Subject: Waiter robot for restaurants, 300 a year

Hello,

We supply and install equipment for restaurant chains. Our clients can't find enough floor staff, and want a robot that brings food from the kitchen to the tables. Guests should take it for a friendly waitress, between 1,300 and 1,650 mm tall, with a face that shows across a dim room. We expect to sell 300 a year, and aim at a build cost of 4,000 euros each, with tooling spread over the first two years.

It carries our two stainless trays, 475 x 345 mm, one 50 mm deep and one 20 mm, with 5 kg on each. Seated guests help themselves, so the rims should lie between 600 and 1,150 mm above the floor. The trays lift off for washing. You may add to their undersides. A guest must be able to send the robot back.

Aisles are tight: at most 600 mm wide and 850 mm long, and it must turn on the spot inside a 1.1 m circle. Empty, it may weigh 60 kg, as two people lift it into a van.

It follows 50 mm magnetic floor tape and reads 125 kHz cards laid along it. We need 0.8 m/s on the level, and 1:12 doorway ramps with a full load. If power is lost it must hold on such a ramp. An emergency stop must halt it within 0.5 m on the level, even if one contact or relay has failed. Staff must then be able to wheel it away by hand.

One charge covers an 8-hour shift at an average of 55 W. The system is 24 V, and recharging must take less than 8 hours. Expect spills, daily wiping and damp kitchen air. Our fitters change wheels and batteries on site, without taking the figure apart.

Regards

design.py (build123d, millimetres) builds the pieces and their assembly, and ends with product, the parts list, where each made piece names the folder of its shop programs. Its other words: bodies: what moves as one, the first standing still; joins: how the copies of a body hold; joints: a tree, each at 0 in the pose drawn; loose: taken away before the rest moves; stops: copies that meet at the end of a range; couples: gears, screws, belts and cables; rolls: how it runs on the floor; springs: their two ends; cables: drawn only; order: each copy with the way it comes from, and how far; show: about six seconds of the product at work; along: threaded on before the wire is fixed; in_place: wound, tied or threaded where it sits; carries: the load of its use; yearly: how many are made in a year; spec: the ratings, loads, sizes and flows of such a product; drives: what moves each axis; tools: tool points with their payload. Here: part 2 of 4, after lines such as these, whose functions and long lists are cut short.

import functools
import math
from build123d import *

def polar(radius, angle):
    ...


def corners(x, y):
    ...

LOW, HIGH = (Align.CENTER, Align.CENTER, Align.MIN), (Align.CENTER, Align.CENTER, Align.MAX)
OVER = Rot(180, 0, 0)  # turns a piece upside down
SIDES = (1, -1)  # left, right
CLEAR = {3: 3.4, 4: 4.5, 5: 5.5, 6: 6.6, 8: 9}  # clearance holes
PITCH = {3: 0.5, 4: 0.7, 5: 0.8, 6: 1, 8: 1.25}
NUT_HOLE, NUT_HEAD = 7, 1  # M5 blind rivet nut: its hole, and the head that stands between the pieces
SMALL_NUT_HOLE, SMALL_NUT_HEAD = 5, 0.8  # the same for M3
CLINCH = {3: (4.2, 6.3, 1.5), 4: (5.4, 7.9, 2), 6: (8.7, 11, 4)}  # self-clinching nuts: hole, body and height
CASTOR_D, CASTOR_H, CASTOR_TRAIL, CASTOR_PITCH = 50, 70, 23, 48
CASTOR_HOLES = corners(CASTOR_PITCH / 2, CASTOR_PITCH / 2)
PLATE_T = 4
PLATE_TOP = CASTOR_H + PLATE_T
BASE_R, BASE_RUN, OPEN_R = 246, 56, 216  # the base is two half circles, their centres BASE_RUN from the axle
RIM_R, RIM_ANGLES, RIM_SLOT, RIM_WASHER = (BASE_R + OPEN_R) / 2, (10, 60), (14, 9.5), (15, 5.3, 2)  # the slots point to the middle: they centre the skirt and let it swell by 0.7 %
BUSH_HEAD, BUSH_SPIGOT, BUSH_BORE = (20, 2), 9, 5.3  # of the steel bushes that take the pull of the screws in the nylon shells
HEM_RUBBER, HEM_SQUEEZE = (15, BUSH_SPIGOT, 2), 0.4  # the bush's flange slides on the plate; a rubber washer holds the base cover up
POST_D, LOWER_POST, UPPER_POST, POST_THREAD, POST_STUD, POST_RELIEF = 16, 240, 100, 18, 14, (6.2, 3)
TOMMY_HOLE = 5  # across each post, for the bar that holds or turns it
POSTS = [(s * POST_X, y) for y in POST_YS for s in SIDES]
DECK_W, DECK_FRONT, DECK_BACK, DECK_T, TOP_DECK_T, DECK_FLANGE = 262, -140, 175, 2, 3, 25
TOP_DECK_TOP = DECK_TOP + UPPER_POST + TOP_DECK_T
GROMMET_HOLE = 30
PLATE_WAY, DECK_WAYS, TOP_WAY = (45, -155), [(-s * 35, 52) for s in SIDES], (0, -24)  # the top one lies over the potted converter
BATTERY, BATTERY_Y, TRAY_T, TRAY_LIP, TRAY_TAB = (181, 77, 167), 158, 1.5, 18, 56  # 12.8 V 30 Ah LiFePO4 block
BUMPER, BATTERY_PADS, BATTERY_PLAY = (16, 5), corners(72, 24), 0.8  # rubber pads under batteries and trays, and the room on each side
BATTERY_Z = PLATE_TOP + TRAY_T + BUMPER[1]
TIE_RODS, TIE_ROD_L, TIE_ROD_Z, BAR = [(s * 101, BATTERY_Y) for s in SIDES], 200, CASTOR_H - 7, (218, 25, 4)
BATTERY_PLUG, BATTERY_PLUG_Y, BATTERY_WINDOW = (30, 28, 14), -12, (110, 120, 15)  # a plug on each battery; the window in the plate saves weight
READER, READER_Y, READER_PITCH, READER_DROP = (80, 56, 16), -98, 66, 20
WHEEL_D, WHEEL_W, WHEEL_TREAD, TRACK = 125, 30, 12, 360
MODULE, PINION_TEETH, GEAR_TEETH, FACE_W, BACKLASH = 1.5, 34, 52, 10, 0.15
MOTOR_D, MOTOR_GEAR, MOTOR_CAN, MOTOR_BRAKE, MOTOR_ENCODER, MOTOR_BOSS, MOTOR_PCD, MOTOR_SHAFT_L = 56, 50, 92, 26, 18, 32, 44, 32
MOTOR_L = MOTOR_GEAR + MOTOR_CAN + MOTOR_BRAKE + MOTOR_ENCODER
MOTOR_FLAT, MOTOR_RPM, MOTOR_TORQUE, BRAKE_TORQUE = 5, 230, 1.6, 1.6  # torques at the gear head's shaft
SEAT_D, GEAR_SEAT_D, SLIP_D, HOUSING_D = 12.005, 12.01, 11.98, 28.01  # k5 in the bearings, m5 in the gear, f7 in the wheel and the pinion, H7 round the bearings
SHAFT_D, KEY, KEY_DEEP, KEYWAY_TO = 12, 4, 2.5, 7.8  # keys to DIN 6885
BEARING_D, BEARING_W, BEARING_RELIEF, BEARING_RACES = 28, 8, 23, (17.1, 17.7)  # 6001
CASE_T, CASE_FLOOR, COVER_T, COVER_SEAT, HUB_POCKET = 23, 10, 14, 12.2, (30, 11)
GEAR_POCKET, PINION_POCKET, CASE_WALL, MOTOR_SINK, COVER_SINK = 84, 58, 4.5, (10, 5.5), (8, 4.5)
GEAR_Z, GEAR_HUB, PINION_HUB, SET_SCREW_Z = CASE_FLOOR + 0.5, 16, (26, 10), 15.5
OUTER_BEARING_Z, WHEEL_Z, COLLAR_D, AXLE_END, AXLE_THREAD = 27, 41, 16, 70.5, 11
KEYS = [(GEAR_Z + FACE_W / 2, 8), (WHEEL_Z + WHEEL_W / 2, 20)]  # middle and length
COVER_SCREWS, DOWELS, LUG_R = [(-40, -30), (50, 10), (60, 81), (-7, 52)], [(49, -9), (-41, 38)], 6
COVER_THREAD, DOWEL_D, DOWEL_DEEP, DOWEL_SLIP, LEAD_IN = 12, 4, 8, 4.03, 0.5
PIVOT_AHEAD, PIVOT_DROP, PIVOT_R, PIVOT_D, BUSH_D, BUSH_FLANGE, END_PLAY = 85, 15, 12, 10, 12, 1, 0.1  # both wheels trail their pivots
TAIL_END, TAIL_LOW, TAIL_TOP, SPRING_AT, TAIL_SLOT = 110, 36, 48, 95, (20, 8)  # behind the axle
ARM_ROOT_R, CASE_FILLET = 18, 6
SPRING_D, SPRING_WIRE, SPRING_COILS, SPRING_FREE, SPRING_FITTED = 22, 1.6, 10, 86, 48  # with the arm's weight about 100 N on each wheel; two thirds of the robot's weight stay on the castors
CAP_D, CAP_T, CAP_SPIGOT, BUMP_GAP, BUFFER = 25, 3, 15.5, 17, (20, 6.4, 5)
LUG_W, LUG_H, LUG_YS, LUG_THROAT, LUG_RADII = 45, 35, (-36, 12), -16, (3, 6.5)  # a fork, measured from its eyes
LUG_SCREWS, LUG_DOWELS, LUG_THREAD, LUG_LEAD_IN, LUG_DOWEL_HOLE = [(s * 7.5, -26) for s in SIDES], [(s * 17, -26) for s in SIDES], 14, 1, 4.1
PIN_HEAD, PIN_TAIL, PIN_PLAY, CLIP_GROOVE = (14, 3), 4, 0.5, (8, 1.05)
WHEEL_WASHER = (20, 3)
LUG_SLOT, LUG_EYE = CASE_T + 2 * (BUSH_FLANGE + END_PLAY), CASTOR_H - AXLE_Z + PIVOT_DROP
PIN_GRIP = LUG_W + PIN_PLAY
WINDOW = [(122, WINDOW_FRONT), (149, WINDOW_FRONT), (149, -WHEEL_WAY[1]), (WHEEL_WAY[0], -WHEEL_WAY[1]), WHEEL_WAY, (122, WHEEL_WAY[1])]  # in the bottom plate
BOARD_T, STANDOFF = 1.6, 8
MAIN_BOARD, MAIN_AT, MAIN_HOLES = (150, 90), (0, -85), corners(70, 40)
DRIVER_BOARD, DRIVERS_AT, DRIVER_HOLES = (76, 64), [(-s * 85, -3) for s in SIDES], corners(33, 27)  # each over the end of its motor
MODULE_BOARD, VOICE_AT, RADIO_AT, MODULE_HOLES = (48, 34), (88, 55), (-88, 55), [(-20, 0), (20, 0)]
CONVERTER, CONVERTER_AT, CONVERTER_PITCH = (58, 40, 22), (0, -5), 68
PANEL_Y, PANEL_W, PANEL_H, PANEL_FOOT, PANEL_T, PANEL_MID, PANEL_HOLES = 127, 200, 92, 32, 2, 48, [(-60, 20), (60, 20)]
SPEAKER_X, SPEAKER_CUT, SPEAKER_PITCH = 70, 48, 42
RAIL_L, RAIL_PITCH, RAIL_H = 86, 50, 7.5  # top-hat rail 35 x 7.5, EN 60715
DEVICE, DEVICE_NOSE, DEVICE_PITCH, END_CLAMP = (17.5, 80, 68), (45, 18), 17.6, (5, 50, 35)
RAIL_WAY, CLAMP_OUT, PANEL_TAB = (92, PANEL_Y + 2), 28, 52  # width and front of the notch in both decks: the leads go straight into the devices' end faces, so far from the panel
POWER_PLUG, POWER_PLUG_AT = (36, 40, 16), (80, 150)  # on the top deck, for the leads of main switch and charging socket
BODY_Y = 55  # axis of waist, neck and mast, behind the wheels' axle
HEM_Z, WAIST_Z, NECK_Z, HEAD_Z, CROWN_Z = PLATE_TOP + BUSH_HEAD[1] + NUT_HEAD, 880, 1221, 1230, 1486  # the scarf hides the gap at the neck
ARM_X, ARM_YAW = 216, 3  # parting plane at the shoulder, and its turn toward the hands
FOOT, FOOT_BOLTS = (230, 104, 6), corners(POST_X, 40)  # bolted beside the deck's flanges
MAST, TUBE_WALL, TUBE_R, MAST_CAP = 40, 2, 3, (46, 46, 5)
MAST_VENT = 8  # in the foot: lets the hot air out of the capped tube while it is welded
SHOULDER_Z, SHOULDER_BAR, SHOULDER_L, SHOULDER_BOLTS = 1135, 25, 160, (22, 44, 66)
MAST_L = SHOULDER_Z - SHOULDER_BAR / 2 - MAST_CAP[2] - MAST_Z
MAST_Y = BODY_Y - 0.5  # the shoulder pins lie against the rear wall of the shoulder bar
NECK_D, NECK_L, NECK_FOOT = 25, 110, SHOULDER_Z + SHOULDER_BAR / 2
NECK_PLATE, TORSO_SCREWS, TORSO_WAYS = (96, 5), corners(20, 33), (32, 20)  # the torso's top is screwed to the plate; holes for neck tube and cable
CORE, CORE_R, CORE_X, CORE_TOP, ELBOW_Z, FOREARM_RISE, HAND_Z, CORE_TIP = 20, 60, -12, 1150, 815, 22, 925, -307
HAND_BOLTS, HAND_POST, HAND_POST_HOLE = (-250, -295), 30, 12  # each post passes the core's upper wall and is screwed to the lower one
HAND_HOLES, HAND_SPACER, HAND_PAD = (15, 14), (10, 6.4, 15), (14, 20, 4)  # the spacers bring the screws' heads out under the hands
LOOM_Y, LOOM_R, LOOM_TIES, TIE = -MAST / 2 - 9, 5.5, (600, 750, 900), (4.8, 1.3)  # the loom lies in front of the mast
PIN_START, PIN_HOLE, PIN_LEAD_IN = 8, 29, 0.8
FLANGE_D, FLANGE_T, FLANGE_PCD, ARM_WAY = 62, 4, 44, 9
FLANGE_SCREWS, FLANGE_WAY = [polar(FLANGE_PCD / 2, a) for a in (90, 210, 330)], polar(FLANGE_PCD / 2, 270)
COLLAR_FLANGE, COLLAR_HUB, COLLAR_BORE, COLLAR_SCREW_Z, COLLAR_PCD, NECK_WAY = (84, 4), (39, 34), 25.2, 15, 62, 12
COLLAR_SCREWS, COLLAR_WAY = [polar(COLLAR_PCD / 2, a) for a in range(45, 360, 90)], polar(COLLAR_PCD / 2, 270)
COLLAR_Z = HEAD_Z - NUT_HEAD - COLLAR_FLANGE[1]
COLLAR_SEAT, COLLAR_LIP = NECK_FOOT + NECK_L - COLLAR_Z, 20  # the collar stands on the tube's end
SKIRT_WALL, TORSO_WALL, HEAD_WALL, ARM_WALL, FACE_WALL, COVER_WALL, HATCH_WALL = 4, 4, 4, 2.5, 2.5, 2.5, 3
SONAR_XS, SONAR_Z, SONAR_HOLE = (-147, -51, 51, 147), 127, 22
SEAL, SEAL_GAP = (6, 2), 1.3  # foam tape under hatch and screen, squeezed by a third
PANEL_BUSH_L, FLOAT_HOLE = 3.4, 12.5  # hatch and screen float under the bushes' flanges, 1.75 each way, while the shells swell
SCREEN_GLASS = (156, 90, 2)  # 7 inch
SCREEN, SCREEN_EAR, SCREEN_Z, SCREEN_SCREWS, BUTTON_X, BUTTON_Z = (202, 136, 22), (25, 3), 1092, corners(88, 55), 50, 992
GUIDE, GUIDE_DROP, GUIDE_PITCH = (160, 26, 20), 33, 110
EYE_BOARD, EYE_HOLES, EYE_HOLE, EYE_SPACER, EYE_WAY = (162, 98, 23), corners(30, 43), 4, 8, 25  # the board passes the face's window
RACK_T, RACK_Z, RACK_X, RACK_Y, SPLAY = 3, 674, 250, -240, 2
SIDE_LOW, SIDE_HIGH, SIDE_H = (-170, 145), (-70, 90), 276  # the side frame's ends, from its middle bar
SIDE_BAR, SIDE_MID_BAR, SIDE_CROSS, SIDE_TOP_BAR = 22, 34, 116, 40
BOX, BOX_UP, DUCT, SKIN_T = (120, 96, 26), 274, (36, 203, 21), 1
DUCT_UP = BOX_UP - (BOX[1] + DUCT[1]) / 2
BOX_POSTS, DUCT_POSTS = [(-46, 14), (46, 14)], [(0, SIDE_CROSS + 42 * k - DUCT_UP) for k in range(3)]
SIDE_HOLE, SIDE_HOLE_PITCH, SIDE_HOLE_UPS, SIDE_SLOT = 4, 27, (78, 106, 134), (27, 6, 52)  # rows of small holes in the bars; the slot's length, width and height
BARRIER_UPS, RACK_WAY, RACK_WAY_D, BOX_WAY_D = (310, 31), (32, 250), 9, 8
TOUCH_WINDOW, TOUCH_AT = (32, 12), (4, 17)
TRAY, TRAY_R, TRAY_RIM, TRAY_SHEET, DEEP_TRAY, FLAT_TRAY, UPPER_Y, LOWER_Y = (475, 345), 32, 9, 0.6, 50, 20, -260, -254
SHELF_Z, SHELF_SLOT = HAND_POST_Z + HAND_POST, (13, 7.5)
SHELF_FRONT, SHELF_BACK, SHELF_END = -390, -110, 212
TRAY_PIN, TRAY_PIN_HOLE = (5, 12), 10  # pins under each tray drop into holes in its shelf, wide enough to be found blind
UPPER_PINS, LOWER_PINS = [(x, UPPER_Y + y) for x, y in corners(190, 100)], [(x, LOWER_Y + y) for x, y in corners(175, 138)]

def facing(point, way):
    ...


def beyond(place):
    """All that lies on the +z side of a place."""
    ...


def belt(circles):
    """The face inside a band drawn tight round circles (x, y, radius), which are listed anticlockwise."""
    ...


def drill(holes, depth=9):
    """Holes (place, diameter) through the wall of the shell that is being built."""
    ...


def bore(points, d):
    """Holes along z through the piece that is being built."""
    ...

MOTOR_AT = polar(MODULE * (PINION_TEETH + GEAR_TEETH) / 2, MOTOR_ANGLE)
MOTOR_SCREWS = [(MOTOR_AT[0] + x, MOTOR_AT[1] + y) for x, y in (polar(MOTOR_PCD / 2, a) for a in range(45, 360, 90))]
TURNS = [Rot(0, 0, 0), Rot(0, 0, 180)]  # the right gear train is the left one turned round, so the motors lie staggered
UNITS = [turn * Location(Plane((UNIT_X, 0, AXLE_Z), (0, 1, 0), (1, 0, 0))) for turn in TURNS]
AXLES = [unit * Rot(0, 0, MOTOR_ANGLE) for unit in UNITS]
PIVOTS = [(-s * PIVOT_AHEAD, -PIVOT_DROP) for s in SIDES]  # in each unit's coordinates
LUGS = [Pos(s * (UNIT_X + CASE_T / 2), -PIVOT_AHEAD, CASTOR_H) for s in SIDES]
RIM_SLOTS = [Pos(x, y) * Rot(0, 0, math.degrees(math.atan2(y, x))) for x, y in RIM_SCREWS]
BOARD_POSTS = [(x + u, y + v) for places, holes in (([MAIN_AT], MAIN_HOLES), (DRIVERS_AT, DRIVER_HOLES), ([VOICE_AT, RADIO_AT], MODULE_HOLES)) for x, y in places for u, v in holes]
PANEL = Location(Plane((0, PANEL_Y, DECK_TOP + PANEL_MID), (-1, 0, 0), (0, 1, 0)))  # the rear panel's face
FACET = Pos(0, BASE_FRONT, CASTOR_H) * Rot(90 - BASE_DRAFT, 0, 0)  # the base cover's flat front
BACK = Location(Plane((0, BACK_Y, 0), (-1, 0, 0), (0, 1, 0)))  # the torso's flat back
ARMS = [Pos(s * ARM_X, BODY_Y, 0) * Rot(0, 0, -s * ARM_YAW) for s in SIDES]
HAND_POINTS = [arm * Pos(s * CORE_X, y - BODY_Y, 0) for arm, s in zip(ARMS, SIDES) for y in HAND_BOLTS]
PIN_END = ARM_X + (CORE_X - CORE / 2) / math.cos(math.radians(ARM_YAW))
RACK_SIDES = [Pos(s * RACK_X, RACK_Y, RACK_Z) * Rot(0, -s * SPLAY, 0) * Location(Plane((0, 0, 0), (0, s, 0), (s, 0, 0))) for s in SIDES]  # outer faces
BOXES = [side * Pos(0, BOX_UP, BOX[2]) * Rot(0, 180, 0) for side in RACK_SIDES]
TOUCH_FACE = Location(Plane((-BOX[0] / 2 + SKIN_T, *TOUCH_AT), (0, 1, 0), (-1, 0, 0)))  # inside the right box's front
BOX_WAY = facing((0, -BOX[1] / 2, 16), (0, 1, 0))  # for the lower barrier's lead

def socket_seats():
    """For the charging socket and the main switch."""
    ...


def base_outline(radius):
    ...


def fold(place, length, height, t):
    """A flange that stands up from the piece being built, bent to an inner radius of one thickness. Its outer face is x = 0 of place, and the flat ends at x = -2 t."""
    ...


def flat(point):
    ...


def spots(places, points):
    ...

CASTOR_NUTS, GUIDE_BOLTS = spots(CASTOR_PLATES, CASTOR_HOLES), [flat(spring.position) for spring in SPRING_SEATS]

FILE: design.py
PLATE_THREADS, PLATE_DOWELS = [(s * READER_PITCH / 2, READER_Y) for s in SIDES], spots(LUGS, LUG_DOWELS)
DECK_NUTS = [*[(x, PANEL_Y - PANEL_T + y) for x, y in PANEL_HOLES], *[(CONVERTER_AT[0] + s * CONVERTER_PITCH / 2, CONVERTER_AT[1]) for s in SIDES]]
PANEL_NUTS = {3: [(s * SPEAKER_X + x, y) for s in SIDES for x, y in corners(SPEAKER_PITCH / 2, SPEAKER_PITCH / 2)], 4: [(s * RAIL_PITCH / 2, 0) for s in SIDES]}


def make_bottom_plate():
    with BuildPart() as plate:
        with BuildSketch() as outline:
            base_outline(BASE_R)
            for s in SIDES:
                Polygon(*[(s * x, y) for x, y in WINDOW[::s]], align=None, mode=Mode.SUBTRACT)
            fillet([corner for corner in outline.vertices() if abs(corner.X) < RIM_R], 2)
            with Locations((0, BATTERY_Y)):
                RectangleRounded(*BATTERY_WINDOW, mode=Mode.SUBTRACT)
            with Locations(*RIM_SLOTS):
                SlotOverall(*RIM_SLOT, mode=Mode.SUBTRACT)
        extrude(amount=PLATE_T)
        bore(POSTS, CLEAR[8])
        bore([PLATE_WAY], GROMMET_HOLE)
        bore(CASTOR_NUTS, CLINCH[6][0])
        bore([*TIE_RODS, *spots(LUGS, LUG_SCREWS)], CLEAR[6])
        bore(PLATE_DOWELS, LUG_DOWEL_HOLE)
        bore(GUIDE_BOLTS, 6)
        bore(PLATE_THREADS, 4)
    return plate.part


def rail_way():
    """The notch in a deck's rear edge."""
    wide, front = RAIL_WAY
    with BuildSketch() as notch:
        with Locations((0, DECK_BACK)):
            RectangleRounded(wide, 2 * (DECK_BACK - front), 6)
    return notch.sketch


def make_middle_deck():
    notch = rail_way()
    with BuildPart() as deck:
        with BuildSketch():
            with Locations((0, (DECK_FRONT + DECK_BACK) / 2)):
                RectangleRounded(DECK_W, DECK_BACK - DECK_FRONT, 12)
            add(notch, mode=Mode.SUBTRACT)
        extrude(amount=DECK_T)
        bore(POSTS, CLEAR[8])
        bore(DECK_WAYS, GROMMET_HOLE)
        bore(BOARD_POSTS, CLINCH[3][0])
        bore(DECK_NUTS, CLINCH[4][0])
    return deck.part


def make_top_deck():
    """Drawn as it is bent, upside down."""
    t, middle, notch = TOP_DECK_T, (DECK_FRONT + DECK_BACK) / 2, rail_way()
    with BuildPart() as deck:
        with Locations((0, middle)):
            Box(DECK_W - 4 * t, DECK_BACK - DECK_FRONT, t, align=LOW)
        for turn in TURNS:
            fold(Pos(0, middle) * turn * Pos(DECK_W / 2, 0), DECK_BACK - DECK_FRONT, DECK_FLANGE, t)
        extrude(notch, t, mode=Mode.SUBTRACT)
        bore([*POSTS, *[(x, MAST_Y + y) for x, y in FOOT_BOLTS]], CLEAR[8])
        bore([TOP_WAY], GROMMET_HOLE)
    return deck.part


def make_rear_panel():
    """x runs across and y up. Its two feet point to the hatch, so that the panel comes out there and bares the boards."""
    t = PANEL_T
    with BuildPart() as panel:
        with Locations((0, 2 * t - PANEL_MID)):
            Box(PANEL_W, PANEL_H - 2 * t, t, align=(Align.CENTER, Align.MIN, Align.MIN))
        fillet(panel.edges().filter_by(Axis.Z).group_by(Axis.Y)[-1], 6)
        for s in SIDES:
            fold(Pos(s * (PANEL_W - PANEL_TAB) / 2, -PANEL_MID) * Rot(0, 0, -90), PANEL_TAB, PANEL_FOOT, t)
        bore([(s * SPEAKER_X, 0) for s in SIDES], SPEAKER_CUT)
        for d, points in PANEL_NUTS.items():
            bore(points, CLINCH[d][0])
        drill([(facing((x, -PANEL_MID, y), (0, 1, 0)), CLEAR[4]) for x, y in PANEL_HOLES], 3)
    return panel.part


def make_battery_tray():
    t, floor = TRAY_T, [size + 2 * (BATTERY_PLAY - TRAY_T) for size in (BATTERY[0], 2 * BATTERY[1])]
    with BuildPart() as tray:
        Box(*floor, t, align=LOW)
        Box(*BAR[:2], t, align=LOW)  # ears for the tie rods
        for turn in TURNS:
            fold(turn * Rot(0, 0, 90) * Pos(floor[1] / 2 + 2 * t, 0), floor[0] - 4 * t, TRAY_LIP, t)
            for s in SIDES:
                fold(turn * Pos(floor[0] / 2 + 2 * t, s * (floor[1] / 2 - 2 * t - TRAY_TAB / 2)), TRAY_TAB, TRAY_LIP, t)
        bore([(x, 0) for x, _ in TIE_RODS], CLEAR[6])
    return tray.part


def make_battery_bar():
    with BuildPart() as bar:
        with BuildSketch():
            RectangleRounded(*BAR[:2], 5)
        extrude(amount=BAR[2])
        bore([(x, 0) for x, _ in TIE_RODS], CLEAR[6])
    return bar.part


def make_wheel_washer():
    with BuildPart() as washer:
        Cylinder(WHEEL_WASHER[0] / 2, WHEEL_WASHER[1], align=LOW)
        Hole(CLEAR[4] / 2)
    return washer.part


def make_mast_foot():
    with BuildPart() as foot:
        with BuildSketch():
            RectangleRounded(*FOOT[:2], 12)
        extrude(amount=FOOT[2])
        bore(FOOT_BOLTS, CLEAR[8])
        bore([(0, 0)], MAST_VENT)
    return foot.part


def make_mast_cap():
    """Closes the mast, and gives the narrower shoulder bar a full seat."""
    with BuildPart() as cap:
        with BuildSketch():
            RectangleRounded(*MAST_CAP[:2], 5)
        extrude(amount=MAST_CAP[2])
    return cap.part


def make_neck_plate():
    with BuildPart() as plate:
        Cylinder(NECK_PLATE[0] / 2, NECK_PLATE[1], align=LOW)
        Hole(NECK_D / 2 + 0.2)
        bore([COLLAR_WAY], TORSO_WAYS[1])
        bore(TORSO_SCREWS, 5)
    return plate.part


def make_shoulder_flange():
    with BuildPart() as flange:
        with BuildSketch():
            Circle(FLANGE_D / 2)
            RectangleRounded(CORE + 0.4, CORE + 0.4, 1, mode=Mode.SUBTRACT)
        extrude(amount=FLANGE_T)
        bore(FLANGE_SCREWS, 4)
        bore([FLANGE_WAY], ARM_WAY)
    return flange.part


def make_side_frame():
    def span(y, margin):
        rise = y / SIDE_H
        return [(low + (high - low) * rise + s * margin, y) for low, high, s in zip(SIDE_LOW, SIDE_HIGH, SIDES)]

    with BuildPart() as frame:
        with BuildSketch() as windows:
            for low, high in ((SIDE_BAR, SIDE_CROSS - SIDE_BAR / 2), (SIDE_CROSS + SIDE_BAR / 2, SIDE_H - SIDE_TOP_BAR)):
                Polygon(*span(low, SIDE_BAR), *span(high, SIDE_BAR)[::-1], align=None)
            Rectangle(SIDE_MID_BAR, 2 * SIDE_H, mode=Mode.SUBTRACT)
            fillet(windows.vertices(), 5)
        cut_outs = extrude(amount=RACK_T, mode=Mode.PRIVATE)
        with BuildSketch() as outline:
            Polygon(*span(0, 0), *span(SIDE_H, 0)[::-1], align=None)
            with Locations((0, BOX_UP)):  # the back of the sensor box
                Rectangle(*BOX[:2])
            fillet(outline.vertices(), 2)
            with Locations((0, SIDE_SLOT[2])):
                SlotOverall(*SIDE_SLOT[:2], rotation=90, mode=Mode.SUBTRACT)
        extrude(amount=RACK_T)
        add(cut_outs, mode=Mode.SUBTRACT)
        bore([(0, SIDE_HOLE_UPS[0]), *[(k * SIDE_HOLE_PITCH, SIDE_CROSS) for k in (1, 2, 3)], *[span(up, SIDE_BAR / 2)[1] for up in SIDE_HOLE_UPS]], SIDE_HOLE)
        bore([*[(x, BOX_UP + y) for x, y in BOX_POSTS], *[(x, DUCT_UP + y) for x, y in DUCT_POSTS]], CLEAR[3])
        bore([(0, y) for y in BARRIER_UPS], 8)
        bore([(-RACK_WAY[0], RACK_WAY[1])], RACK_WAY_D)
    return frame.part


def between_frames(z):
    """Half the width between the side frames at that height."""
    return RACK_X - RACK_T - (z - RACK_Z) * math.tan(math.radians(SPLAY)) - 0.02


def make_lower_shelf():
    long = SIDE_LOW[1] - SIDE_LOW[0]
    with BuildPart() as shelf:
        with BuildSketch():
            with Locations((0, RACK_Y + sum(SIDE_LOW) / 2)):
                Rectangle(2 * between_frames(RACK_Z + RACK_T), long)
            with Locations((0, LOWER_Y - 4)):
                RectangleRounded(430, long - 60, 80, mode=Mode.SUBTRACT)
        extrude(amount=RACK_T)
        bore(LOWER_PINS, TRAY_PIN_HOLE)
    return shelf.part


def make_upper_shelf():  # under the tray
    half, front, back = between_frames(SHELF_Z + RACK_T), RACK_Y + SIDE_HIGH[0], RACK_Y + SIDE_HIGH[1]
    with BuildPart() as shelf:
        with BuildSketch() as outline:
            edge = [(SHELF_END, SHELF_FRONT), (half, front), (half, back), (SHELF_END, SHELF_BACK)]
            Polygon(*edge, *[(-x, y) for x, y in edge[::-1]], align=None)
            fillet([corner for corner in outline.vertices() if abs(corner.X) < half - 1], 10)
            with Locations((0, (SHELF_FRONT + SHELF_BACK) / 2)):
                RectangleRounded(330, SHELF_BACK - SHELF_FRONT - 48, 40, mode=Mode.SUBTRACT)
            with Locations(*[flat(point.position) for point in HAND_POINTS]):
                SlotOverall(*SHELF_SLOT, mode=Mode.SUBTRACT)
        extrude(amount=RACK_T)
        bore(UPPER_PINS, TRAY_PIN_HOLE)
    return shelf.part


def pan(size, sides, posts):
    """A folded cover, open on top, with flanges at the given angles that meet corner to corner."""
    wide, high, deep = size
    t = SKIN_T
    with BuildPart() as cover:
        Box(wide - 4 * t, high - 4 * t, t, align=LOW)
        for angle in sides:
            reach, length = (high / 2, wide) if angle % 180 else (wide / 2, high)
            edge = Rot(0, 0, angle) * Pos(reach, 0)
            fold(edge, length - 4 * t, deep, t)
            with Locations(edge * Pos(-t / 2, 0, 2 * t)):
                Box(t, length - 2.2 * t, deep - 2 * t, align=LOW)
        bore(posts, CLEAR[3])
    return cover.part


def sensor_box(window):
    folded = pan(BOX, (0, 90, 180, 270), BOX_POSTS)
    with BuildPart() as box:
        add(folded)
        drill([(BOX_WAY, BOX_WAY_D)], 2)
        if window:
            with Locations(TOUCH_FACE):
                Box(*TOUCH_WINDOW, 4, mode=Mode.SUBTRACT)
    return box.part


def make_sensor_box():
    return sensor_box(False)


def make_touch_box():
    return sensor_box(True)


def make_sensor_duct():
    return pan(DUCT, (0, 180, 270), DUCT_POSTS)


# ---------------------------------------------------------------- tubes and bars


def square_tube(size):
    with BuildSketch() as section:
        RectangleRounded(size, size, TUBE_R)
        RectangleRounded(size - 2 * TUBE_WALL, size - 2 * TUBE_WALL, TUBE_R - TUBE_WALL, mode=Mode.SUBTRACT)
    return section.sketch


def make_mast():
    section = square_tube(MAST)
    with BuildPart() as mast:
        extrude(section, MAST_L)
    return mast.part


def make_shoulder_bar():
    section = square_tube(SHOULDER_BAR)
    with BuildPart() as bar:
        extrude(section, SHOULDER_L / 2, both=True)
        drill([(facing((0, SHOULDER_BAR / 2, s * z), (0, 1, 0)), CLEAR[8]) for s in SIDES for z in SHOULDER_BOLTS], 4)
    return bar.part


NECK_CATCH = facing((0, NECK_D / 2, COLLAR_Z + COLLAR_SCREW_Z - NECK_FOOT), (0, 1, 0))  # the collar's screw passes this wall, which clocks the head, and bears on the other


def make_neck_tube():
    with BuildPart() as tube:
        Cylinder(NECK_D / 2, NECK_L, align=LOW)
        Hole(NECK_D / 2 - TUBE_WALL)
        drill([(NECK_CATCH, CLEAR[6])], 2 * TUBE_WALL)
    return tube.part


def make_shoulder_pin():
    """Along z from the robot's middle, mitred to the arm's core."""
    with BuildPart() as pin:
        with BuildSketch(Plane.XY.offset(PIN_START)):
            RectangleRounded(CORE, CORE, 1)
        extrude(amount=PIN_END)
        chamfer(pin.edges().group_by(Axis.Z)[0], PIN_LEAD_IN)
        add(beyond(Pos(0, 0, PIN_END) * Rot(0, -ARM_YAW, 0)), mode=Mode.SUBTRACT)
        drill([(facing((0, 0, z), (1, 0, 0)), 8) for z in SHOULDER_BOLTS], CORE)
    return pin.part


def core_line():
    """The arm core's middle line, as y and z from the shoulder to the hand."""
    wrist = (HAND_Z - ELBOW_Z) / math.tan(math.radians(FOREARM_RISE))
    return [(0, CORE_TOP), (0, ELBOW_Z), (-wrist, HAND_Z), (CORE_TIP - BODY_Y, HAND_Z)]


def make_arm_core():
    section = square_tube(CORE)
    with BuildPart() as core:
        with BuildLine(Plane.YZ) as line:
            FilletPolyline(*core_line(), radius=CORE_R)
        sweep(Pos(0, 0, CORE_TOP) * section, line.wire())
        drill([(Pos(0, y - BODY_Y, HAND_Z + up * CORE / 2), d) for y in HAND_BOLTS for up, d in ((1, HAND_POST_HOLE), (-1, CLEAR[6]))], 2 * TUBE_WALL)
    return core.part


# ---------------------------------------------------------------- turned and milled pieces


def turned(*outline):
    """The solid that an outline (radius, z) sweeps about z."""
    with BuildPart() as body:
        with BuildSketch(Plane.XZ):
            Polygon(*outline, align=None)
        revolve(axis=Axis.Z)
    return body.part


def steps(*stages, edge=0.5):
    """The outer line (radius, z) through stages (diameter, from, to), with both ends chamfered."""
    line = [(d / 2, z) for d, start, end in stages for z in (start, end)]
    (r, z), (s, w) = line[0], line[-1]
    return [(r - edge, z), (r, z + edge), *line[1:-1], (s, w - edge), (s - edge, w)]


def round_piece(line, hole=0, lead_in=0):
    (_, low), (_, high), r = line[0], line[-1], hole / 2
    inside = [(r + lead_in, high), (r, high - lead_in), (r, low + lead_in), (r + lead_in, low)] if lead_in else [(r, high), (r, low)]
    return turned(*line, *inside)

def blind_thread(place, d, depth):
    """A tapped hole down from place, with the room and the point that its drill leaves."""
    r, deep = (d - PITCH[d]) / 2, depth + 3 * PITCH[d]
    add(place * turned((0, 1), (0, -deep - 0.6 * r), (r, -deep), (r, -depth), (d / 2, -depth), (d / 2, 1)), mode=Mode.SUBTRACT)


def dowel_hole(place):
    """A reamed hole down from place; the dowel stops on the step that the reamer leaves."""
    r, drilled = DOWEL_D / 2, DOWEL_D / 2 - 0.1
    add(place * turned((0, 0), (0, -DOWEL_DEEP - 1 - 0.6 * drilled), (drilled, -DOWEL_DEEP - 1), (drilled, -DOWEL_DEEP), (r, -DOWEL_DEEP), (r, -LEAD_IN), (r + LEAD_IN, 0)), mode=Mode.SUBTRACT)


def lead_in(place, d):
    """Chamfers the mouth of a hole that runs down from place."""
    add(place * Pos(0, 0, -LEAD_IN - 0.5) * Solid.make_cone(d / 2 - 0.5, d / 2 + LEAD_IN, LEAD_IN + 0.5), mode=Mode.SUBTRACT)


LOWER_POST_LINE = steps((POST_D, 0, LOWER_POST))
UPPER_POST_LINE = steps((8, -POST_STUD, -POST_RELIEF[1]), (POST_RELIEF[0], -POST_RELIEF[1], 0), (POST_D, 0, UPPER_POST), edge=0.8)
PIVOT_PIN_LINE = steps((PIVOT_D - 0.05, -PIN_GRIP - CLIP_GROOVE[1] - PIN_TAIL, -PIN_GRIP - CLIP_GROOVE[1]), (CLIP_GROOVE[0], -PIN_GRIP - CLIP_GROOVE[1], -PIN_GRIP), (PIVOT_D - 0.05, -PIN_GRIP, 0), (PIN_HEAD[0], 0, PIN_HEAD[1]))
AXLE_STAGES = [(SEAT_D, CASE_FLOOR - BEARING_W, CASE_FLOOR), (GEAR_SEAT_D, CASE_FLOOR, GEAR_Z + FACE_W), (COLLAR_D, GEAR_Z + FACE_W, OUTER_BEARING_Z), (SEAT_D, OUTER_BEARING_Z, OUTER_BEARING_Z + BEARING_W), (SLIP_D, OUTER_BEARING_Z + BEARING_W, AXLE_END)]
AXLE_LINE = steps(*AXLE_STAGES)
SPACER_LINE = steps((COLLAR_D, OUTER_BEARING_Z + BEARING_W, WHEEL_Z), edge=0.3)
SPRING_CAP_LINE = steps((CAP_SPIGOT, BUMP_GAP, SPRING_FITTED), (CAP_D, SPRING_FITTED, SPRING_FITTED + CAP_T))
PINION_LINE = steps((MODULE * (PINION_TEETH + 2), 0, FACE_W), (PINION_HUB[0], FACE_W, FACE_W + PINION_HUB[1]), edge=0.4)
GEAR_LINE = [(GEAR_HUB / 2, CASE_FLOOR - GEAR_Z), (GEAR_HUB / 2 + 1, 0), *steps((MODULE * (GEAR_TEETH + 2), 0, FACE_W), edge=0.3)]
NECK_COLLAR_LINE = steps((COLLAR_FLANGE[0], 0, COLLAR_FLANGE[1]), (COLLAR_HUB[0], COLLAR_FLANGE[1], COLLAR_FLANGE[1] + COLLAR_HUB[1]))
HEM_BUSH_L = PLATE_T + COVER_WALL + HEM_RUBBER[2] - HEM_SQUEEZE
HEM_BUSH_LINE, PANEL_BUSH_LINE = [steps((BUSH_SPIGOT, -length, 0), (BUSH_HEAD[0], 0, BUSH_HEAD[1]), edge=0.3) for length in (HEM_BUSH_L, PANEL_BUSH_L)]
SPACER_BORE, MOTOR_PILOT = SHAFT_D + 0.1, MOTOR_BOSS + 0.1


def make_lower_post():
    with BuildPart() as post:
        add(round_piece(LOWER_POST_LINE))
        blind_thread(OVER, 8, POST_THREAD)
        blind_thread(Pos(0, 0, LOWER_POST), 8, POST_THREAD)
        drill([(facing((0, 0, LOWER_POST / 2), (1, 0, 0)), TOMMY_HOLE)], POST_D)
    return post.part


def make_upper_post():
    with BuildPart() as post:
        add(round_piece(UPPER_POST_LINE))
        blind_thread(Pos(0, 0, UPPER_POST), 8, POST_THREAD)
        drill([(facing((0, 0, UPPER_POST / 2), (1, 0, 0)), TOMMY_HOLE)], POST_D)
    return post.part


def make_pivot_pin():
    return round_piece(PIVOT_PIN_LINE)


def make_axle():
    with BuildPart() as axle:
        add(round_piece(AXLE_LINE))
        blind_thread(Pos(0, 0, AXLE_END), 4, AXLE_THREAD)
        with BuildSketch(Plane.YZ.offset(SHAFT_D / 2 - KEY_DEEP)):
            for middle, length in KEYS:
                with Locations((0, middle)):
                    SlotOverall(length, KEY, rotation=90)
        extrude(amount=KEY, mode=Mode.SUBTRACT)
    return axle.part


def make_wheel_spacer():
    return round_piece(SPACER_LINE, SPACER_BORE)


def make_spring_cap():
    return round_piece(SPRING_CAP_LINE, CLEAR[6])


def make_hem_bush():
    """Seats a rivet nut of the skirt over its slot, and keeps the screw's pull off the plate and the base cover."""
    return round_piece(HEM_BUSH_LINE, BUSH_BORE)


def make_panel_bush():
    """Is screwed down on a rivet nut, and holds the hatch or the screen against its seal."""
    return round_piece(PANEL_BUSH_LINE, BUSH_BORE)


def tooth_gaps(teeth):
    """Cuts involute teeth, 20 degrees, into the blank that is being built; one tooth points along +x."""
    pitch, pressure = MODULE * teeth / 2, math.radians(20)
    base, root, tip = pitch * math.cos(pressure), pitch - 1.25 * MODULE, pitch + MODULE + 0.2

    def flank(r):
        slope = math.acos(min(base / r, 1))
        return polar(r, math.degrees((math.pi * MODULE / 2 + BACKLASH) / (2 * pitch) - math.tan(pressure) + pressure + math.tan(slope) - slope))

    with BuildLine(mode=Mode.PRIVATE) as gap:
        for s in SIDES:
            ThreePointArc(*[(x, s * y) for x, y in map(flank, (root, pitch, tip))])
        for x, y in (flank(root), flank(tip)):
            Line((x, y), (x, -y))
    extrude([Rot(0, 0, (k + 0.5) * 360 / teeth) * Face(gap.wire()) for k in range(teeth)], FACE_W, dir=(0, 0, 1), mode=Mode.SUBTRACT)


def keyway(length):
    Box(KEYWAY_TO, KEY, 2 * length, align=(Align.MIN, Align.CENTER, Align.CENTER), mode=Mode.SUBTRACT)


def make_pinion():
    with BuildPart() as pinion:
        add(round_piece(PINION_LINE, SHAFT_D, 0.4))
        tooth_gaps(PINION_TEETH)
        drill([(facing((PINION_HUB[0] / 2, 0, SET_SCREW_Z), (1, 0, 0)), 5)], PINION_HUB[0] / 2)
    return pinion.part


def make_wheel_gear():
    with BuildPart() as gear:
        add(round_piece(GEAR_LINE, SHAFT_D, 0.3))
        tooth_gaps(GEAR_TEETH)
        keyway(2 * FACE_W)
    return gear.part


def make_neck_collar():
    with BuildPart() as collar:
        add(round_piece(NECK_COLLAR_LINE, COLLAR_LIP))
        Cylinder(COLLAR_BORE / 2, COLLAR_SEAT, align=LOW, mode=Mode.SUBTRACT)
        lead_in(OVER, COLLAR_BORE)
        bore(COLLAR_SCREWS, CLEAR[5])
        bore([COLLAR_WAY], NECK_WAY)
        drill([(facing((0, COLLAR_HUB[0] / 2, COLLAR_SCREW_Z), (0, 1, 0)), 6)], COLLAR_HUB[0] / 2)
    return collar.part


def cover_outline():
    lugs = [(*point, LUG_R) for point in (COVER_SCREWS[0], DOWELS[0], COVER_SCREWS[2], DOWELS[1])]
    motor = (*MOTOR_AT, PINION_POCKET / 2 + CASE_WALL)
    return belt([lugs[0], (0, 0, GEAR_POCKET / 2 + CASE_WALL), lugs[1], motor, lugs[2], motor, lugs[3]])


def case_outline(i):
    s, housing = SIDES[i], cover_outline()
    with BuildSketch() as outline:
        add(housing)
        add(belt([(0, 0, ARM_ROOT_R), (*PIVOTS[i], PIVOT_R)]))  # swing arm
        with Locations((s * TAIL_END / 2, (TAIL_LOW + TAIL_TOP) / 2)):  # spring seat
            Rectangle(TAIL_END, TAIL_TOP - TAIL_LOW)
        roots = [v for v in outline.vertices() if housing.outer_wire().distance_to(v) < 1e-4 and min(v.distance_to(corner) for corner in housing.vertices()) > 1e-4]
        fillet(roots, CASE_FILLET)
    return outline.sketch


def tail_slot(i):
    """The slot for the guide bolt, on the spring's seat."""
    return Pos(SIDES[i] * SPRING_AT, TAIL_TOP, CASE_T / 2) * (Plane.XZ * SlotOverall(*TAIL_SLOT))


def gear_case(i):
    """Gear housing and swing arm in one, for the left (0) or right (1) wheel."""
    outline, slot = case_outline(i), tail_slot(i)
    with BuildPart() as case:
        extrude(outline, CASE_T)
        with BuildSketch(Plane.XY.offset(CASE_FLOOR)):
            Circle(GEAR_POCKET / 2)
            with Locations(MOTOR_AT):
                Circle(PINION_POCKET / 2)
        extrude(amount=CASE_T, mode=Mode.SUBTRACT)
        with Locations((0, 0, CASE_FLOOR)):
            CounterBoreHole(BEARING_RELIEF / 2, HOUSING_D / 2, BEARING_W)
        bore([MOTOR_AT], MOTOR_PILOT)
        with Locations(*[(*point, CASE_FLOOR) for point in MOTOR_SCREWS]):
            CounterBoreHole(CLEAR[5] / 2, MOTOR_SINK[0] / 2, MOTOR_SINK[1])
        bore([PIVOTS[i]], BUSH_D)
        for place, d in ((Pos(0, 0, CASE_FLOOR), HOUSING_D), (Pos(MOTOR_AT) * OVER, MOTOR_PILOT), (Pos(*PIVOTS[i], CASE_T), BUSH_D), (Pos(PIVOTS[i]) * OVER, BUSH_D)):
            lead_in(place, d)
        for point in DOWELS:
            dowel_hole(Pos(*point, CASE_T))
        for point in COVER_SCREWS:
            blind_thread(Pos(*point, CASE_T), 4, COVER_THREAD)
        extrude(slot, TAIL_TOP - TAIL_LOW, dir=(0, -1, 0), mode=Mode.SUBTRACT)
    return case.part


def make_left_gear_case():
    return gear_case(0)


def make_right_gear_case():
    return gear_case(1)


def lug_outline():
    (front, back), half = LUG_YS, LUG_SLOT / 2
    with BuildSketch() as outline:
        Polygon((-LUG_W / 2, front), (LUG_W / 2, front), (LUG_W / 2, back), (half, back), (half, LUG_THROAT), (-half, LUG_THROAT), (-half, back), (-LUG_W / 2, back), align=None)
        fillet(outline.vertices().group_by(Axis.Y)[1], LUG_RADII[1])
        rows = outline.vertices().group_by(Axis.Y)
        fillet(rows[0] + rows[-1], LUG_RADII[0])
    return outline.sketch


LUG_EYES = [facing((s * LUG_W / 2, 0, -LUG_EYE), (s, 0, 0)) for s in SIDES]


def make_pivot_lug():
    """A fork under the bottom plate, with both eyes reamed in line."""
    outline = lug_outline()
    with BuildPart() as lug:
        extrude(outline, LUG_H, dir=(0, 0, -1))
        chamfer(lug.edges().group_by(Axis.Z)[-1], LUG_LEAD_IN)
        drill([(LUG_EYES[0], PIVOT_D)], LUG_W + 1)
        for eye in LUG_EYES:
            lead_in(eye, PIVOT_D)
        for point in LUG_SCREWS:
            blind_thread(Pos(point), 6, LUG_THREAD)
        for point in LUG_DOWELS:
            dowel_hole(Pos(point))
    return lug.part


def make_gear_cover():
    outline = cover_outline()
    with BuildPart() as cover:
        extrude(outline, COVER_T)
        Cylinder(HOUSING_D / 2, COVER_SEAT, align=LOW, mode=Mode.SUBTRACT)
        bore([(0, 0)], BEARING_RELIEF)
        with Locations(MOTOR_AT):  # room for the pinion's hub
            Cylinder(HUB_POCKET[0] / 2, HUB_POCKET[1], align=LOW, mode=Mode.SUBTRACT)
        with Locations(*[(*point, COVER_T) for point in COVER_SCREWS]):
            CounterBoreHole(CLEAR[4] / 2, COVER_SINK[0] / 2, COVER_SINK[1])
        bore(DOWELS, DOWEL_SLIP)
        for point, d in (((0, 0), HOUSING_D), *[(point, DOWEL_SLIP) for point in DOWELS]):
            lead_in(Pos(point) * OVER, d)
    return cover.part


def make_spring():
    with BuildPart() as spring:
        Cylinder(SPRING_D / 2, SPRING_FITTED, align=LOW)
        Hole(SPRING_D / 2 - SPRING_WIRE)
    return spring.part


# ---------------------------------------------------------------- circuit boards


def board(size, holes, corner=3, d=3.2):
    with BuildPart() as bare:
        with BuildSketch():
            RectangleRounded(*size, corner)
        extrude(amount=BOARD_T)
        bore(holes, d)
    return bare.part


def make_main_board():
    return board(MAIN_BOARD, MAIN_HOLES)


def make_driver_board():
    return board(DRIVER_BOARD, DRIVER_HOLES)


def make_eye_board():
    return board(EYE_BOARD[:2], EYE_HOLES, EYE_BOARD[2], EYE_HOLE)


# ---------------------------------------------------------------- standard parts

HEADS = {"ISO4762": {4: (7, 4), 5: (8.5, 5), 6: (10, 6)}, "ISO7380": {3: (5.7, 1.65), 4: (7.6, 2.2), 5: (9.5, 2.75), 6: (10.5, 3.3), 8: (14, 4.4)}, "ISO7045": {3: (5.6, 2.4), 4: (8, 3.1), 5: (9.5, 3.7)}, "TAPPING": {3.5: (6.6, 2.9)}}
NUTS = {3: (5.5, 2.4), 6: (10, 5.2), 8: (13, 6.8)}


def hexagon(flats, height, z=0):
    extrude(Pos(0, 0, z) * Face(Wire.make_polygon([polar(flats / math.sqrt(3), 60 * k) for k in range(6)])), height, dir=(0, 0, 1))


@functools.cache
def make_screw(standard, d, length):
    point = (0.1 * d, 0.8 * d) if standard == "TAPPING" else (0.39 * d, 0.11 * d)
    with BuildPart() as screw:
        add(turned((0, 0), (0, -length), (point[0], -length), (d / 2, point[1] - length), (d / 2, 0)))
        if standard == "ISO4017":
            hexagon(NUTS[d][0], 2 * d / 3)
        elif standard != "ISO4026":
            head, high = HEADS[standard][d]
            Cylinder(head / 2, high, align=LOW)
            fillet(screw.edges().group_by(Axis.Z)[-1], high * (0.1 if standard == "ISO4762" else 0.8))
            with BuildSketch(Plane.XY.offset(high)):
                if standard in ("ISO4762", "ISO7380"):
                    RegularPolygon(0.34 * d, 6, major_radius=False)
                else:
                    Rectangle(0.8 * d, 0.2 * d)
                    Rectangle(0.2 * d, 0.8 * d)
            extrude(amount=-0.55 * high, mode=Mode.SUBTRACT)
    return screw.part


def make_nut(d, locking=False):
    flats, high = NUTS[d]
    with BuildPart() as nut:
        hexagon(flats, high)
        if locking:
            Cylinder(0.47 * flats, high + 0.3 * d, align=LOW)
        Hole(d / 2)
    return nut.part


def make_wing_nut():
    """DIN 315 M6."""
    with BuildPart() as nut:
        Cone(6, 4.8, 7.8, align=LOW)
        with BuildSketch(Plane.XZ):
            for s in SIDES:
                Polygon(*[(s * x, z) for x, z in ((4, 2.8), (6, 2.8), (11.5, 7.2), (15, 13.8), (10.2, 15.6), (4, 7.8))[::s]], align=None)
        extrude(amount=1.2, both=True)
        Hole(3)
    return nut.part


def make_ring(outside, inside, length):
    with BuildPart() as ring:
        Cylinder(outside / 2, length, align=LOW)
        if inside:
            Hole(inside / 2)
    return ring.part


def make_standoff(length, d=3, tapped=8):
    flats = NUTS[d][0]
    with BuildPart() as standoff:
        Cylinder(0.59 * flats, length, align=LOW)
        chamfer(standoff.edges().filter_by(GeomType.CIRCLE), 0.08 * flats)
        with BuildSketch():
            RegularPolygon(flats / 2, 6, major_radius=False, rotation=30)
        extrude(amount=length, mode=Mode.INTERSECT)
        with Locations((0, 0, 0), (0, 0, length - tapped)):
            Cylinder(d / 2, tapped, align=LOW, mode=Mode.SUBTRACT)
    return standoff.part


def make_clinch_standoff():
    return make_ring(CLINCH[3][0], 3, DECK_T + STANDOFF)


def make_clinch_nut(d):
    shank, body, high = CLINCH[d]
    return turned((d / 2, high), (d / 2, -0.9), (shank / 2, -0.9), (shank / 2, 0), (body / 2, 0), (body / 2, high))


def make_rivet_nut():  # as sold: once it is set, its neck folds to a collar that clamps the wall against the head
    return turned((2.8, NUT_HEAD), (2.8, -9), (2.5, -9), (2.5, -14.5), (3.45, -14.5), (3.45, 0), (5, 0), (5, NUT_HEAD))


def make_small_rivet_nut():
    return turned((1.85, SMALL_NUT_HEAD), (1.85, -7), (1.5, -7), (1.5, -10.7), (2.45, -10.7), (2.45, 0), (4, 0), (4, SMALL_NUT_HEAD))


def make_cable_tie():
    """Drawn tight round mast and loom."""
    (wide, t), corner = TIE, MAST / 2 - TUBE_R
    bundle = [(0, LOOM_Y, LOOM_R + 2.5), *[(x, y, TUBE_R) for x, y in (*corners(corner, corner)[1:], (-corner, -corner))]]
    with BuildPart() as tie:
        extrude(belt([(x, y, r + t) for x, y, r in bundle]), wide / 2, both=True)
        with Locations((0, MAST / 2 + 2.8)):
            Box(8, 5.6, 7.9)  # ratchet head
        extrude(belt(bundle), wide, both=True, mode=Mode.SUBTRACT)
    return tie.part


def grommet_wall(hole):
    return 3 if hole > 15 else 2


def make_grommet(t, hole=GROMMET_HOLE):
    r, wall = hole / 2, grommet_wall(hole)
    return turned((r - wall, -2), (r - 0.5, -2), (r + wall / 3, 0), (r, 0), (r, t), (r + wall, t), (r + wall, t + 2), (r - wall, t + 2))


def make_bush():
    return turned((PIVOT_D / 2, BUSH_FLANGE), (PIVOT_D / 2, -9), (BUSH_D / 2, -9), (BUSH_D / 2, 0), (9, 0), (9, BUSH_FLANGE))


def make_e_clip():
    with BuildPart() as clip:
        add(make_ring(16, CLIP_GROOVE[0], 1))
        Box(10, 6.6, 3, align=(Align.MIN, Align.CENTER, Align.CENTER), mode=Mode.SUBTRACT)
    return clip.part


def make_key(length):
    with BuildPart() as key:
        with BuildSketch():
            SlotOverall(length, KEY)
        extrude(amount=KEY)
        chamfer(key.edges().filter_by(Plane.XY), 0.2)
    return key.part


def make_tray_pin():
    (d, length), flange = TRAY_PIN, TRAY_PIN[0] + 1.5
    return round_piece([(flange / 2, 0), (flange / 2, 1), (d / 2, 1), (d / 2, length - 1), (d / 2 - 1, length)])


def make_bumper():
    return turned((0, 0), (0, -BUMPER[1]), (0.42 * BUMPER[0], -BUMPER[1]), (BUMPER[0] / 2, 0))




def make_gear_head():
    with BuildPart() as head:
        Cylinder(MOTOR_D / 2, MOTOR_GEAR, align=HIGH)
        chamfer(head.edges(), 0.4)
        Cylinder(MOTOR_BOSS / 2, 4, align=LOW)
        with PolarLocations(MOTOR_PCD / 2, 4, 45):
            Cylinder(2.5, 20, mode=Mode.SUBTRACT)
        Cylinder(SHAFT_D / 2 + 0.1, 20, mode=Mode.SUBTRACT)
    return head.part


def make_motor():
    can, brake = -MOTOR_GEAR - MOTOR_CAN, MOTOR_ENCODER - MOTOR_L
    with BuildPart() as motor:
        add(turned((0, -MOTOR_GEAR), (0, -MOTOR_L), (23, -MOTOR_L), (23, brake), (25, brake), (25, can), (26, can + 1), (26, -MOTOR_GEAR)))
        with Locations((0, 10, -MOTOR_L)):  # eight-way plug: motor, brake and encoder
            Box(24, 6, 5, align=HIGH)
    return motor.part


def make_motor_shaft():
    with BuildPart() as shaft:
        add(round_piece(steps((SLIP_D, -10, MOTOR_SHAFT_L), edge=0.4)))
        with Locations((MOTOR_FLAT, 0, MOTOR_SHAFT_L - 25)):
            Box(SHAFT_D, SHAFT_D, 30, align=(Align.MIN, Align.CENTER, Align.MIN), mode=Mode.SUBTRACT)
    return shaft.part


def make_wheel_centre():
    r, w = WHEEL_D / 2 - WHEEL_TREAD, WHEEL_W
    with BuildPart() as wheel:
        add(turned((SHAFT_D / 2, 0), (14, 0), (16, 11), (r - 7, 11), (r - 5, 0), (r, 0), (r, w), (r - 5, w), (r - 7, w - 11), (16, w - 11), (14, w), (SHAFT_D / 2, w)))
        keyway(2 * w)
    return wheel.part


def make_wheel_tread():
    with BuildPart() as tread:
        add(make_ring(WHEEL_D, WHEEL_D - 2 * WHEEL_TREAD, WHEEL_W))
        fillet(tread.edges().filter_by(GeomType.CIRCLE).sort_by(SortBy.RADIUS)[-2:], 5)
    return tread.part


def make_castor_plate():
    with BuildPart() as plate:
        with BuildSketch():
            RectangleRounded(60, 60, 5)
        extrude(amount=-2)
        bore(CASTOR_HOLES, 6.2)
        add(turned((0, -2), (0, -14), (3.6, -14), (5.8, -12.2), (4, -12.2), (4, -5.6), (18.4, -5.6), (14.4, -2)))  # upper race and king pin
    return plate.part


def make_castor_fork():
    axle = CASTOR_D / 2 - CASTOR_H
    with BuildPart() as fork:
        with BuildSketch(Plane.YZ):
            with Locations((0, -10 - CASTOR_H)):
                RectangleRounded(29, 2 * CASTOR_H, 5)
                RectangleRounded(25, 2 * CASTOR_H - 4, 3, mode=Mode.SUBTRACT)
        extrude(amount=CASTOR_D, both=True)
        extrude(Plane.XZ * belt([(-CASTOR_TRAIL, axle, 8), (16, -14, 4), (16, -8, 4), (-16, -8, 4)]), CASTOR_D, both=True, mode=Mode.INTERSECT)
        add(turned((0, -10), (20, -10), (18.4, -5.7), (0, -5.7)))  # lower race
        bore([(0, 0)], 8.2)
        with Locations((-CASTOR_TRAIL, 0, axle)):
            Cylinder(3, 38, rotation=(90, 0, 0))
    return fork.part


def make_castor_wheel():
    with BuildPart() as wheel:
        with Locations(Pos(-CASTOR_TRAIL, 0, CASTOR_D / 2 - CASTOR_H) * Rot(90, 0, 0)):
            Cylinder(CASTOR_D / 2, 20)
            fillet(wheel.edges().filter_by(GeomType.CIRCLE), 3)
            Cylinder(7.4, 24.6)
            Cylinder(3.1, 30, mode=Mode.SUBTRACT)
    return wheel.part


def make_battery():
    with BuildPart() as battery:
        Box(*BATTERY, align=LOW)
        for s in SIDES:
            with Locations((s * (BATTERY[0] / 2 - 12), 12 - BATTERY[1] / 2, BATTERY[2] - 14)):
                Box(24, 24, 14, align=LOW, mode=Mode.SUBTRACT)
                Box(12, 12, 10, align=LOW)  # M5 terminal
    return battery.part


def make_block(size, holes=(), d=0, ears=0):
    """A module in a case; with ears, its holes lie in a foot of that length."""
    with BuildPart() as block:
        with BuildSketch():
            RectangleRounded(*size[:2], 3)
        extrude(amount=size[2])
        if ears:
            Box(ears, 14, 3, align=LOW)
        if holes:
            bore(holes, d)
    return block.part


def make_hand_pad():
    with BuildPart() as pad:
        Box(*HAND_PAD, align=LOW)
    return pad.part


def make_module():
    bare = board(MODULE_BOARD, MODULE_HOLES, 1)
    with BuildPart() as module:
        add(bare)
        with Locations((0, 3, BOARD_T)):
            Box(22, 20, 3, align=LOW)
        with Locations((0, -12, BOARD_T)):
            Box(18, 6, 7, align=LOW)  # plug
    return module.part


def make_guide_sensor():
    with BuildPart() as sensor:
        Box(*GUIDE, align=HIGH)
        with Locations(*[(s * GUIDE_PITCH / 2, 0) for s in SIDES]):
            Cylinder(1.5, 20, mode=Mode.SUBTRACT)
    return sensor.part


def make_sonar():
    r = SONAR_HOLE / 2
    return turned((0, 1.2), (0, -20), (r - 0.6, -20), (r + 0.4, -SKIRT_WALL - 0.5), (r - 0.05, -SKIRT_WALL - 0.5), (r - 0.05, 0), (12.5, 0), (12, 1.6), (8, 1.6), (8, 1.2))


def make_barrier():
    return turned((0, -RACK_T), (4, -RACK_T), (4, 0), (5.5, 0), (5.5, 14), (0, 14))


def make_touch_pad():
    with BuildPart() as pad:
        Box(TOUCH_WINDOW[0] + 6, TOUCH_WINDOW[1] + 5, 6, align=HIGH)
        Box(TOUCH_WINDOW[0] - 0.4, TOUCH_WINDOW[1] - 0.4, SKIN_T, align=LOW)
    return pad.part


def make_screen():
    case, (recess, ear) = make_block(SCREEN, SCREEN_SCREWS, FLOAT_HOLE), SCREEN_EAR
    with BuildPart() as screen:
        add(case)
        with BuildSketch(Plane.XY.offset(ear)):  # an ear at each corner
            with Locations(*[(x + math.copysign(recess / 2, x), y + math.copysign(recess / 2, y)) for x, y in SCREEN_SCREWS]):
                RectangleRounded(2 * recess, 2 * recess, recess / 2)
        extrude(amount=SCREEN[2], mode=Mode.SUBTRACT)
        with Locations((0, 0, SCREEN[2])):
            Box(*SCREEN_GLASS[:2], SCREEN_GLASS[2], align=HIGH, mode=Mode.SUBTRACT)
    return screen.part


def make_screen_glass():
    with BuildPart() as glass:
        with Locations((0, 0, SCREEN[2])):
            Box(*SCREEN_GLASS, align=HIGH)
    return glass.part


def make_stop_body():
    return turned((0, -13), (11, -13), (11, 0), (14.75, 0), (14.75, 10), (13.75, 11), (9.15, 11), (9.15, 5), (0, 5))


def make_stop_head():
    with BuildPart() as head:
        add(turned((0, 10), (9, 10), (9, 20), (20, 20), (20, 39), (0, 39)))
        fillet(head.edges().group_by(Axis.Z)[-1], 9.5)
    return head.part


def make_stop_nut():
    with BuildPart() as nut:
        add(turned((11, -2), (11, -8), (14.5, -8), (14.5, -2)))
        bore([polar(14.5, 30 * k) for k in range(12)], 2.9)
    return nut.part


def make_stop_contacts():
    with BuildPart() as contacts:
        with Locations((0, 0, -13)):
            Box(29.5, 29.5, 6, align=HIGH)
            with GridLocations(10, 0, 2, 1):
                Box(9.7, 38, 34, align=HIGH)
    return contacts.part


def make_push_button():
    return turned((0, 1.5), (0, -36), (9, -36), (9, -18), (11, -18), (11, 0), (12.5, 0), (11.5, 2), (8, 2), (8, 1.5))


def make_main_switch():
    return turned((0, 6), (0, -36), (7, -36), (7, -14), (8, -14), (8, 0), (9.5, 0), (9.5, 2), (6, 2), (6, 6))


def make_charge_socket():
    return turned((0, -14), (8, -14), (8, 0), (9.5, 0), (9.5, 1.5), (8, 1.5), (8, 7), (6.3, 7), (6.3, -3), (0, -3))


def make_socket_cap():
    """Stretched 0.4 over the socket's collar."""
    return turned((0, 7), (7.8, 7), (7.8, 1.5), (9.5, 1.5), (9.5, 8), (8.5, 9), (0, 9))


def make_speaker():
    with BuildPart() as speaker:
        with BuildSketch():
            RectangleRounded(52, 52, 5)
        extrude(amount=0.8)
        add(turned((0, -32), (20, -32), (20, -18), (23.5, 0), (25, 0), (25, 2), (0, 2)))
        add(turned((0, 2), (0, -11), (8.5, -14), (21, 0), (22.5, 2)), mode=Mode.SUBTRACT)
        bore(corners(SPEAKER_PITCH / 2, SPEAKER_PITCH / 2), CLEAR[3])
    return speaker.part


def make_rail():
    half = [(0, 0), (13.5, 0), (13.5, RAIL_H - 1), (17.5, RAIL_H - 1), (17.5, RAIL_H), (12.5, RAIL_H), (12.5, 1), (0, 1)]
    with BuildPart() as rail:
        with BuildSketch(Plane.YZ):
            Polygon(*half[1:-1], *[(-y, z) for y, z in half[-2:0:-1]], align=None)
        extrude(amount=RAIL_L / 2, both=True)
        bore([(s * RAIL_PITCH / 2, 0) for s in SIDES], CLEAR[4])
    return rail.part


def make_rail_device(size=DEVICE):
    """A case that clips over the rail's lips."""
    (wide, high, deep), (nose, step) = size, DEVICE_NOSE
    half = [(17.5, RAIL_H), (17.5, RAIL_H - 1), (16.9, RAIL_H - 1), (18.5, 4), (high / 2, 4), (high / 2, deep - step), (nose / 2, deep - step), (nose / 2, deep)]
    with BuildPart() as device:
        with BuildSketch(Plane.YZ):
            Polygon(*half, *[(-y, z) for y, z in half[::-1]], align=None)
        extrude(amount=wide / 2, both=True)
    return device.part


def make_tray(depth):
    """A drawn stainless tray with a flat rim, on z = 0."""

    def bowl(wall, top):
        with BuildPart() as body:
            for z in (wall, top):
                inward = TRAY_RIM + wall + (depth - z) * 0.12
                with BuildSketch(Plane.XY.offset(z)):
                    RectangleRounded(TRAY[0] - 2 * inward, TRAY[1] - 2 * inward, TRAY_R + TRAY_RIM - inward)
            loft(ruled=True)
            fillet(body.edges().group_by(Axis.Z)[0], 9 - wall)
        return body.part

    outside, inside = bowl(0, depth - 1), bowl(TRAY_SHEET, depth + 1)
    with BuildPart() as tray:
        with BuildSketch(Plane.XY.offset(depth)):
            RectangleRounded(*TRAY, TRAY_R + TRAY_RIM)
        extrude(amount=-2.5)
        fillet(tray.edges(), 1.2)  # rolled edge
        with BuildSketch(Plane.XY.offset(depth - TRAY_SHEET)):
            RectangleRounded(TRAY[0] - 5, TRAY[1] - 5, TRAY_R + TRAY_RIM - 2.5)
        extrude(amount=-3, mode=Mode.SUBTRACT)
        with BuildSketch(Plane.XY.offset(depth - 0.1)):
            RectangleRounded(TRAY[0] - 2 * TRAY_RIM, TRAY[1] - 2 * TRAY_RIM, TRAY_R)
        extrude(amount=-1)
        add(outside)
        add(inside, mode=Mode.SUBTRACT)
    return tray.part


# ---------------------------------------------------------------- assembly


def lay(part, places):
    return [place * part for place in places]


def on(places, z=0, points=((0, 0),), turn=Rot(0, 0, 0)):
    """Places at the given points and height on each of places."""
    return [place * Pos(*point, z) * turn for place in places for point in points]


def level(z, points, turn=Rot(0, 0, 0)):
    return on([Pos()], z, points, turn)


def screws(standard, d, length, places):
    return lay(make_screw(standard, d, length), places)


def pair(x, y=0):
    return [(s * x, y) for s in SIDES]


BATTERIES = [Pos(0, BATTERY_Y, BATTERY_Z) * turn * Pos(0, -BATTERY[1] / 2) for turn in TURNS]
BATTERY_PLUGS = on(BATTERIES, BATTERY[2], [(0, BATTERY_PLUG_Y)])
SWINGS = [unit * Pos(pivot) for unit, pivot in zip(UNITS, PIVOTS)]
PIVOT_PINS = on(SWINGS, (CASE_T + LUG_W) / 2)
BEARINGS = [*on(UNITS, CASE_FLOOR - BEARING_W), *on(UNITS, OUTER_BEARING_Z)]
MOTORS, WHEELS = on(UNITS, 0, [MOTOR_AT]), on(AXLES, WHEEL_Z)
NECK, NECK_SCREW_TIP = Pos(0, BODY_Y, HEAD_Z), BODY_Y - math.sqrt((NECK_D / 2 - TUBE_WALL) ** 2 - (0.39 * 6) ** 2)
SPEAKERS, SCREEN_PLACE, TOUCH_PAD = on([PANEL], 0, pair(SPEAKER_X)), BACK * Pos(0, SCREEN_Z, SEAL_GAP), BOXES[1] * TOUCH_FACE

GUIDE_PLACE, READER_PLACE = FACET * Pos(0, -GUIDE_DROP, -COVER_WALL), Pos(0, READER_Y, CASTOR_H - READER_DROP - READER[2])
LIGHTS, BARRIERS = (on([side], 0, [(0, up) for up in BARRIER_UPS]) for side in RACK_SIDES)
HAND_PADS = [arm * Pos(s * CORE_X, sum(HAND_BOLTS) / 2 - BODY_Y, HAND_Z + CORE / 2) for arm, s in zip(ARMS, SIDES)]
(SOCKET, SWITCH), POWER_PLUG_PLACE = socket_seats(), Pos(*POWER_PLUG_AT, TOP_DECK_TOP)
PANEL_BUSH_Z, HEM_WASHER_Z = NUT_HEAD + PANEL_BUSH_L, PLATE_TOP - HEM_BUSH_L
UPPER_TRAY_Z, LOWER_TRAY_Z = SHELF_Z + RACK_T + BUMPER[1], RACK_Z + RACK_T + BUMPER[1]

if __name__ == "__main__":
    assembly = Compound(children=[
        Pos(0, 0, CASTOR_H) * make_bottom_plate(),  # Bottom plate-1
        Pos(*PLATE_WAY, CASTOR_H) * make_grommet(PLATE_T),  # Plate grommet-1
